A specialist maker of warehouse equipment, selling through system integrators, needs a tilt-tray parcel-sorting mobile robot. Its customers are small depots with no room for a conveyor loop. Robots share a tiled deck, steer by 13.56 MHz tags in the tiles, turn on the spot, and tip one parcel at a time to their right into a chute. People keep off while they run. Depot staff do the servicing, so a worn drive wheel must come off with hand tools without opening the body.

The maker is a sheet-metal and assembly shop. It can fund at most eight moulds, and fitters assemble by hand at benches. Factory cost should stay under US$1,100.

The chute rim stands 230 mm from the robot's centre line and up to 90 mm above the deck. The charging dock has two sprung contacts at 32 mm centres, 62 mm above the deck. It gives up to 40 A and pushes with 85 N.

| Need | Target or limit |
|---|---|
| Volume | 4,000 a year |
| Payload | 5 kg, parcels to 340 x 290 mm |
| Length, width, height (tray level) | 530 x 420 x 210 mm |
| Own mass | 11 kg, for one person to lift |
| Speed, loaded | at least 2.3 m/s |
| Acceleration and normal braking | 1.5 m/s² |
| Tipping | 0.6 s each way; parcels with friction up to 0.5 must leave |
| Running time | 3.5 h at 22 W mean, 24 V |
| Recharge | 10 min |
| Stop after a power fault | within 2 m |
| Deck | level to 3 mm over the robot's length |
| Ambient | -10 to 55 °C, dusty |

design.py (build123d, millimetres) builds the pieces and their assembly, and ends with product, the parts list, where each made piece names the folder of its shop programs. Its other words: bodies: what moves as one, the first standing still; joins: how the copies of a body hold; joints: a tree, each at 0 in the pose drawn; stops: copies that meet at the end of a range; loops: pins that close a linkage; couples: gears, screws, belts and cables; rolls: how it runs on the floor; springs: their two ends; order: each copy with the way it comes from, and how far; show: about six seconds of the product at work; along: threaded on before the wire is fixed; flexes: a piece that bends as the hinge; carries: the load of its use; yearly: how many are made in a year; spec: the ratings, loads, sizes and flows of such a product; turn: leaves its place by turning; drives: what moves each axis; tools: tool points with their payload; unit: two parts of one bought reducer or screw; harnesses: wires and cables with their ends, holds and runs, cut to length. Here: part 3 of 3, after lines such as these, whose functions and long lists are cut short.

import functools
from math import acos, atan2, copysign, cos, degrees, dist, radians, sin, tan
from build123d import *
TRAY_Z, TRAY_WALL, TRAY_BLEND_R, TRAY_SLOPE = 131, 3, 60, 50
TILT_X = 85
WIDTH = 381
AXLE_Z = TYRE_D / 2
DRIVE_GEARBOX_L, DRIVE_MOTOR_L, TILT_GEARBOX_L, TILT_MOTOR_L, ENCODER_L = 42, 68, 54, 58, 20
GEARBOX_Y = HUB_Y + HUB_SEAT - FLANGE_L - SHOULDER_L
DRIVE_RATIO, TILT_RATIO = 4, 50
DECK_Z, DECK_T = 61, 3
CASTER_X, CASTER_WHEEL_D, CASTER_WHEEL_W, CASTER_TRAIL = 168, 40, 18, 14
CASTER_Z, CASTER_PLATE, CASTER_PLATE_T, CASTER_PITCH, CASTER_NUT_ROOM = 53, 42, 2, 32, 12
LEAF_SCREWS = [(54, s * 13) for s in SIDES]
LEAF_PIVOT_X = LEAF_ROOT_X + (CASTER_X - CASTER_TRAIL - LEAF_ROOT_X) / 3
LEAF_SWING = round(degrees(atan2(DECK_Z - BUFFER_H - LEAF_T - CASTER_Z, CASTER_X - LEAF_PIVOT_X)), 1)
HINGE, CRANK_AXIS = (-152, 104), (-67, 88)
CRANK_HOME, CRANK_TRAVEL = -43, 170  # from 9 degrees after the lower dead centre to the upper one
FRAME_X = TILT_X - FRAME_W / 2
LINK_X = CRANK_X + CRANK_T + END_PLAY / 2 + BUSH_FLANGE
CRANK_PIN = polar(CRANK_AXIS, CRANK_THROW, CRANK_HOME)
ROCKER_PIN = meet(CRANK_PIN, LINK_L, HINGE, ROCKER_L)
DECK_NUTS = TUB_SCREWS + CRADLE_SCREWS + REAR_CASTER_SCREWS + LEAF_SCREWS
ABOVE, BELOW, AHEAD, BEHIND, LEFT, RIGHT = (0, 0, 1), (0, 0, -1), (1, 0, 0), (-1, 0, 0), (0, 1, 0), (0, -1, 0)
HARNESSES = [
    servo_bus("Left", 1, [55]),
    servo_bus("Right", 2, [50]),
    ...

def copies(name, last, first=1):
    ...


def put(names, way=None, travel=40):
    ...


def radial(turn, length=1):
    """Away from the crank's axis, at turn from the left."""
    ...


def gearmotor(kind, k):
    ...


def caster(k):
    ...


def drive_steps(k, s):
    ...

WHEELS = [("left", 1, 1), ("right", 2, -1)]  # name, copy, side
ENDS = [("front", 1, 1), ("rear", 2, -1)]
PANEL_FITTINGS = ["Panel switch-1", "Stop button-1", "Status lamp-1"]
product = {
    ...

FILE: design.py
    "bodies": {
        "chassis": ["Chassis plate-1"],
        **{f"{side} wheel": [f"{name}-{k}" for name in ("Drive output shaft", "Wheel key", "Wheel flange", "End washer", "End screw", "Hub", "Tyre")]
           + copies("Hub screw", 3 * k, 3 * k - 2) for side, k, _ in WHEELS},
        **{f"{side} rotor": [f"Drive motor rotor-{k}"] for side, k, _ in WHEELS},
        "crank": ["Tilt output shaft-1", "Crank key-1", "Crank-1", "Crank cap-1", *copies("Crank cap screw", 2), "Crank pin-1", "Pin clip-1",
                  "Outboard bearing ring-1", *copies("Ring set screw", 2)],
        "tilt rotor": ["Tilt motor rotor-1"],
        "link": ["Link-1", *copies("Link bush", 2)],
        "tray": ["Tray carrier-1", "Carrier closure-1", "Tray frame-1", "Tray-1", "Link pin-1", *copies("Pin clip", 3, 2), "Hinge shaft-1",
                 *copies("Hinge clip", 2), *copies("Carrier nut", 8), *copies("Tray frame screw", 4), *copies("Tray screw", 4)],
        "front caster mount": ["Caster leaf spring-1", "Caster plate-1", *copies("Front caster screw", 4), *copies("Caster nut", 4)],
        **{f"{end} caster fork": [f"Caster fork-{k}"] for end, k, _ in ENDS},
        **{f"{end} caster wheel": [f"Caster wheel-{k}", *copies("Caster bearing", 2 * k, 2 * k - 1)] for end, k, _ in ENDS},
    },

    "joins": [
        # nuts and standoffs in sheet are self-clinching, and the shell's inserts are heat-set; all stand as pressed
        *[[name, "Chassis plate-1", "press"] for name in copies("Chassis nut", len(DECK_NUTS)) + copies("Standoff", 20)],
        *[[f"Dowel-{k}", f"Drive bracket-{(k + 1) // 2}", "press"] for k in range(1, 5)],
        *[[f"Tyre-{k}", f"Hub-{k}", "overmould"] for k in (1, 2)],
        *[[name, "Tilt frame-1", "press"] for name in copies("Frame nut", 4) + copies("Outboard nut", 2) + copies("Hinge bush", 2)],
        *[[name, "Tray carrier-1", "press"] for name in [*copies("Carrier nut", 8), "Hinge shaft-1", "Link pin-1"]],
        ["Carrier closure-1", "Tray carrier-1", "weld"],  # TIG stitches along both cheeks and both end walls
        *[[name, "Link-1", "press"] for name in copies("Link bush", 2)],
        ["Crank pin-1", "Crank-1", "press"],
        *[[name, "Charge port-1", "press"] for name in ["Fuse terminal-1", *copies("Charge contact", 2)]],
        *[[name, "Lower tub-1", "press"] for name in copies("Compression limiter", 12)],
        *[[name, "Chassis plate-1", "glue"] for name in ["Battery pad-1", *copies("Thermal pad", 3)]],
        *[[name, "Upper shell-1", "press"] for name in copies("Shell insert", 6)],
        *[[name, "Upper shell-1", "snap"] for name in PANEL_FITTINGS],
        ["Front window-1", "Upper shell-1", "glue"], ["Antenna-1", "Charge port-1", "glue"],
    ],
    "joints": [
        *[{"name": f"{side} {part}", "type": "hinge", "on": "chassis", "moves": f"{side} {part}", "at": (0, s * y, AXLE_Z), "axis": LEFT}
          for side, _, s in WHEELS for part, y in (("wheel", GEARBOX_Y), ("rotor", GEARBOX_Y - DRIVE_GEARBOX_L))],
        {"name": "tilt crank", "type": "hinge", "on": "chassis", "moves": "crank", "at": (FRAME_X, *CRANK_AXIS), "axis": AHEAD, "range": [0, CRANK_TRAVEL]},
        {"name": "tilt rotor", "type": "hinge", "on": "chassis", "moves": "tilt rotor", "at": (FRAME_X - TILT_GEARBOX_L, *CRANK_AXIS), "axis": AHEAD},
        {"name": "crank pin", "type": "hinge", "on": "crank", "moves": "link", "at": (LINK_X, *CRANK_PIN), "axis": AHEAD},
        {"name": "tray tilt", "type": "hinge", "on": "chassis", "moves": "tray", "at": (TILT_X, *HINGE), "axis": AHEAD},
        {"name": "caster spring", "type": "hinge", "on": "chassis", "moves": "front caster mount", "at": (LEAF_PIVOT_X, 0, DECK_Z - 3),
         "axis": (0, -1, 0), "range": [0, LEAF_SWING], "flexes": "Caster leaf spring-1"},
        *[{"name": f"{end} caster swivel", "type": "hinge", "on": "front caster mount" if s > 0 else "chassis", "moves": f"{end} caster fork",
           "at": (s * CASTER_X, 0, CASTER_Z - 9), "axis": ABOVE} for end, _, s in ENDS],
        *[{"name": f"{end} caster wheel", "type": "hinge", "on": f"{end} caster fork", "moves": f"{end} caster wheel",
           "at": (s * CASTER_X - CASTER_TRAIL, 0, CASTER_WHEEL_D / 2), "axis": LEFT} for end, _, s in ENDS],
    ],
    "springs": [{"copy": "Caster leaf spring-1", "from": ["chassis", (LEAF_SCREWS[0][0], 0, DECK_Z)], "to": ["front caster mount", (CASTER_X, 0, CASTER_Z)]}],
    "stops": [{"joint": "caster spring", "at": LEAF_SWING, "between": ["Caster leaf spring-1", "Caster buffer-1"]}],
    "loops": [{"between": ["link", "tray"], "at": (LINK_X, *ROCKER_PIN), "axis": AHEAD}],
    "couples": [
        *[{"follows": f"{side} rotor", "drive": f"{side} wheel", "ratio": DRIVE_RATIO, "unit": True,
           "between": [f"Drive motor rotor-{k}", f"Drive output shaft-{k}"]} for side, k, _ in WHEELS],
        {"follows": "tilt rotor", "drive": "tilt crank", "ratio": TILT_RATIO, "unit": True, "between": ["Tilt motor rotor-1", "Tilt output shaft-1"]},
    ],
    "drives": [
        *[{"joint": f"{side} wheel", "by": [f"Drive motor stator-{k}", f"Drive motor rotor-{k}"], "rated": 0.7, "peak": 1.4, "speed": 4500}
          for side, k, _ in WHEELS],
        {"joint": "tilt crank", "by": ["Tilt motor stator-1", "Tilt motor rotor-1"], "rated": 6.4, "peak": 12, "speed": 360},
    ],
    "rolls": {"along": AHEAD, "wheels": [[f"{side} wheel", f"Tyre-{k}"] for side, k, _ in WHEELS]
              + [[f"{end} caster wheel", f"Caster wheel-{k}"] for end, k, _ in ENDS]},
    "tools": [{"on": "Tray-1", "at": (0, 0, TRAY_Z + TRAY_WALL), "payload_kg": 5}],
    "carries": [{"on": ["Tray-1"], "newtons": 50}],
    "harnesses": HARNESSES,
    "order": [
        put("Chassis plate-1"), put(copies("Chassis nut", len(DECK_NUTS)), ABOVE), put(copies("Standoff", 16), BELOW),
        put(copies("Standoff", 20, 17), BEHIND), put(copies("Grommet", 2), ABOVE), put("Caster buffer-1", BELOW),
        {"group": "charge port", "steps": [
            put("Charge port-1"), put(["Fuse terminal-1", *copies("Charge contact", 2)], BEHIND), put(copies("Terminal nut", 3), AHEAD),
            put("Antenna-1", AHEAD)]},
        put("@charge port", BEHIND), put(copies("Port screw", 2), AHEAD),
        *[step for _, k, s in WHEELS for step in drive_steps(k, s)],
        put("Caster shim-1", BELOW), put(caster(2), BELOW, 70), put(copies("Rear caster screw", 4), BELOW, 70),
        {"group": "front caster", "steps": [
            put(caster(1)), put("Caster leaf spring-1", ABOVE),
            put(copies("Front caster screw", 4), BELOW, 70), put(copies("Caster nut", 4), ABOVE)]},
        put("@front caster", BELOW, 70), put(copies("Leaf screw", 2), BELOW),
        {"group": "crank", "steps": [put("Crank-1"), put("Crank pin-1", BEHIND)]},
        {"group": "link", "steps": [put("Link-1"), put(copies("Link bush", 2), BEHIND)]},
        {"group": "carrier", "steps": [
            put("Tray carrier-1"), put(copies("Carrier nut", 8), BELOW), put("Carrier closure-1", BELOW),
            put("@link", BELOW), put("Link pin-1", BEHIND, 110), put(copies("Pin clip", 3, 2), ABOVE)]},
        {"group": "tilt unit", "steps": [
            put("Tilt frame-1"), put(copies("Frame nut", 4), ABOVE, 60), put(copies("Outboard nut", 2), BEHIND, 20),
            put("Hinge bush-1", AHEAD), put("Hinge bush-2", BEHIND),
            put(gearmotor("Tilt", 1), BEHIND, 110), put(copies("Tilt face screw", 4), AHEAD, 100), put("Crank key-1", radial(CRANK_HOME)),
            {"put": ["@crank"], "path": [radial(CRANK_HOME, 7), radial(CRANK_HOME + 90, 70)]},
            put("Crank cap-1", radial(CRANK_HOME + 180)), put(copies("Crank cap screw", 2), radial(CRANK_HOME + 180)),
            # the link, which hangs in the carrier, slides onto the crank pin; the carrier then swings down to its hinge
            {"put": ["@carrier"], "turn": {"at": (LINK_X, *CRANK_PIN), "axis": AHEAD, "angle": -40}, "path": [(12, 0, 0), (0, 0, 80)]},
            put("Hinge shaft-1", BEHIND, 110), put(copies("Hinge clip", 2), ABOVE), put("Pin clip-1", LEFT, 20),
            # the bearing finds its place on the shaft before its screws are tightened, and its ring is locked last
            put(["Outboard bearing housing-1", "Outboard bearing ring-1", *copies("Ring set screw", 2)], AHEAD), put(copies("Outboard screw", 2), AHEAD),
            put("Home sensor-1", LEFT, 90), put(copies("Sensor screw", 2), AHEAD), put(copies("Sensor nut", 2), BEHIND, 10)]},
        {"group": "floor reader", "steps": [put("Floor reader board-1"), put(copies("Reader pillar", 4), ABOVE), put(copies("Reader screw", 4), BELOW)]},
        put("@floor reader", BELOW, 70), put(copies("Reader screw", 8, 5), ABOVE),
        put(copies("Thermal pad", 3), ABOVE), put(["Controller board-1", *copies("Servo board", 3)], ABOVE), put(copies("Board screw", 16), ABOVE),
        put("@tilt unit", ABOVE, 80), put(copies("Frame screw", 4), BELOW, 70),
        put("Battery pad-1", BELOW, 70), put("Battery-1", BELOW, 70), put("Battery cradle-1", BELOW, 70), put(copies("Cradle screw", 4), BELOW, 70),
        put("Charge fuse-1", BELOW, 70), put(copies("Terminal washer", 3), BELOW, 70), put(copies("Terminal screw", 3), BELOW, 70),
        put("Front sensor board-1", AHEAD), put(copies("Board screw", 20, 17), AHEAD),
        {"group": "tub", "steps": [put("Lower tub-1"), put(copies("Compression limiter", 12), BELOW, 110)]},
        put("@tub", BELOW, 110), put(copies("Tub screw", 6), BELOW, 70),
        {"group": "shell", "steps": [
            put("Upper shell-1"), put(copies("Shell insert", 6), BELOW), put("Front window-1", BEHIND, 8), put(copies("Rest post", 4), ABOVE),
            put(copies("Post screw", 8), ABOVE), put(copies("Post nut", 8), BELOW), put(PANEL_FITTINGS, ABOVE)]},
        put("@shell", ABOVE, 110), put(copies("Shell screw", 6), BELOW, 110),
        put("Tray frame-1", ABOVE), put(copies("Tray frame screw", 4), ABOVE), put("Tray-1", ABOVE), put(copies("Tray screw", 4), ABOVE),
    ],
    "show": [
        {"move": {"roll": 600}, "seconds": 1.8}, {"move": {"tilt crank": CRANK_TRAVEL}, "seconds": 1.2},
        {"move": {"tilt crank": 0}, "seconds": 1.2}, {"move": {"roll": 0}, "seconds": 1.8},
    ],
    "spec": {"size": [None, WIDTH, None], "grams": 9000, "volts": 24, "watts": 22, "run_hours": 3.5, "celsius": [-10, 55], "ambient": 55},
}
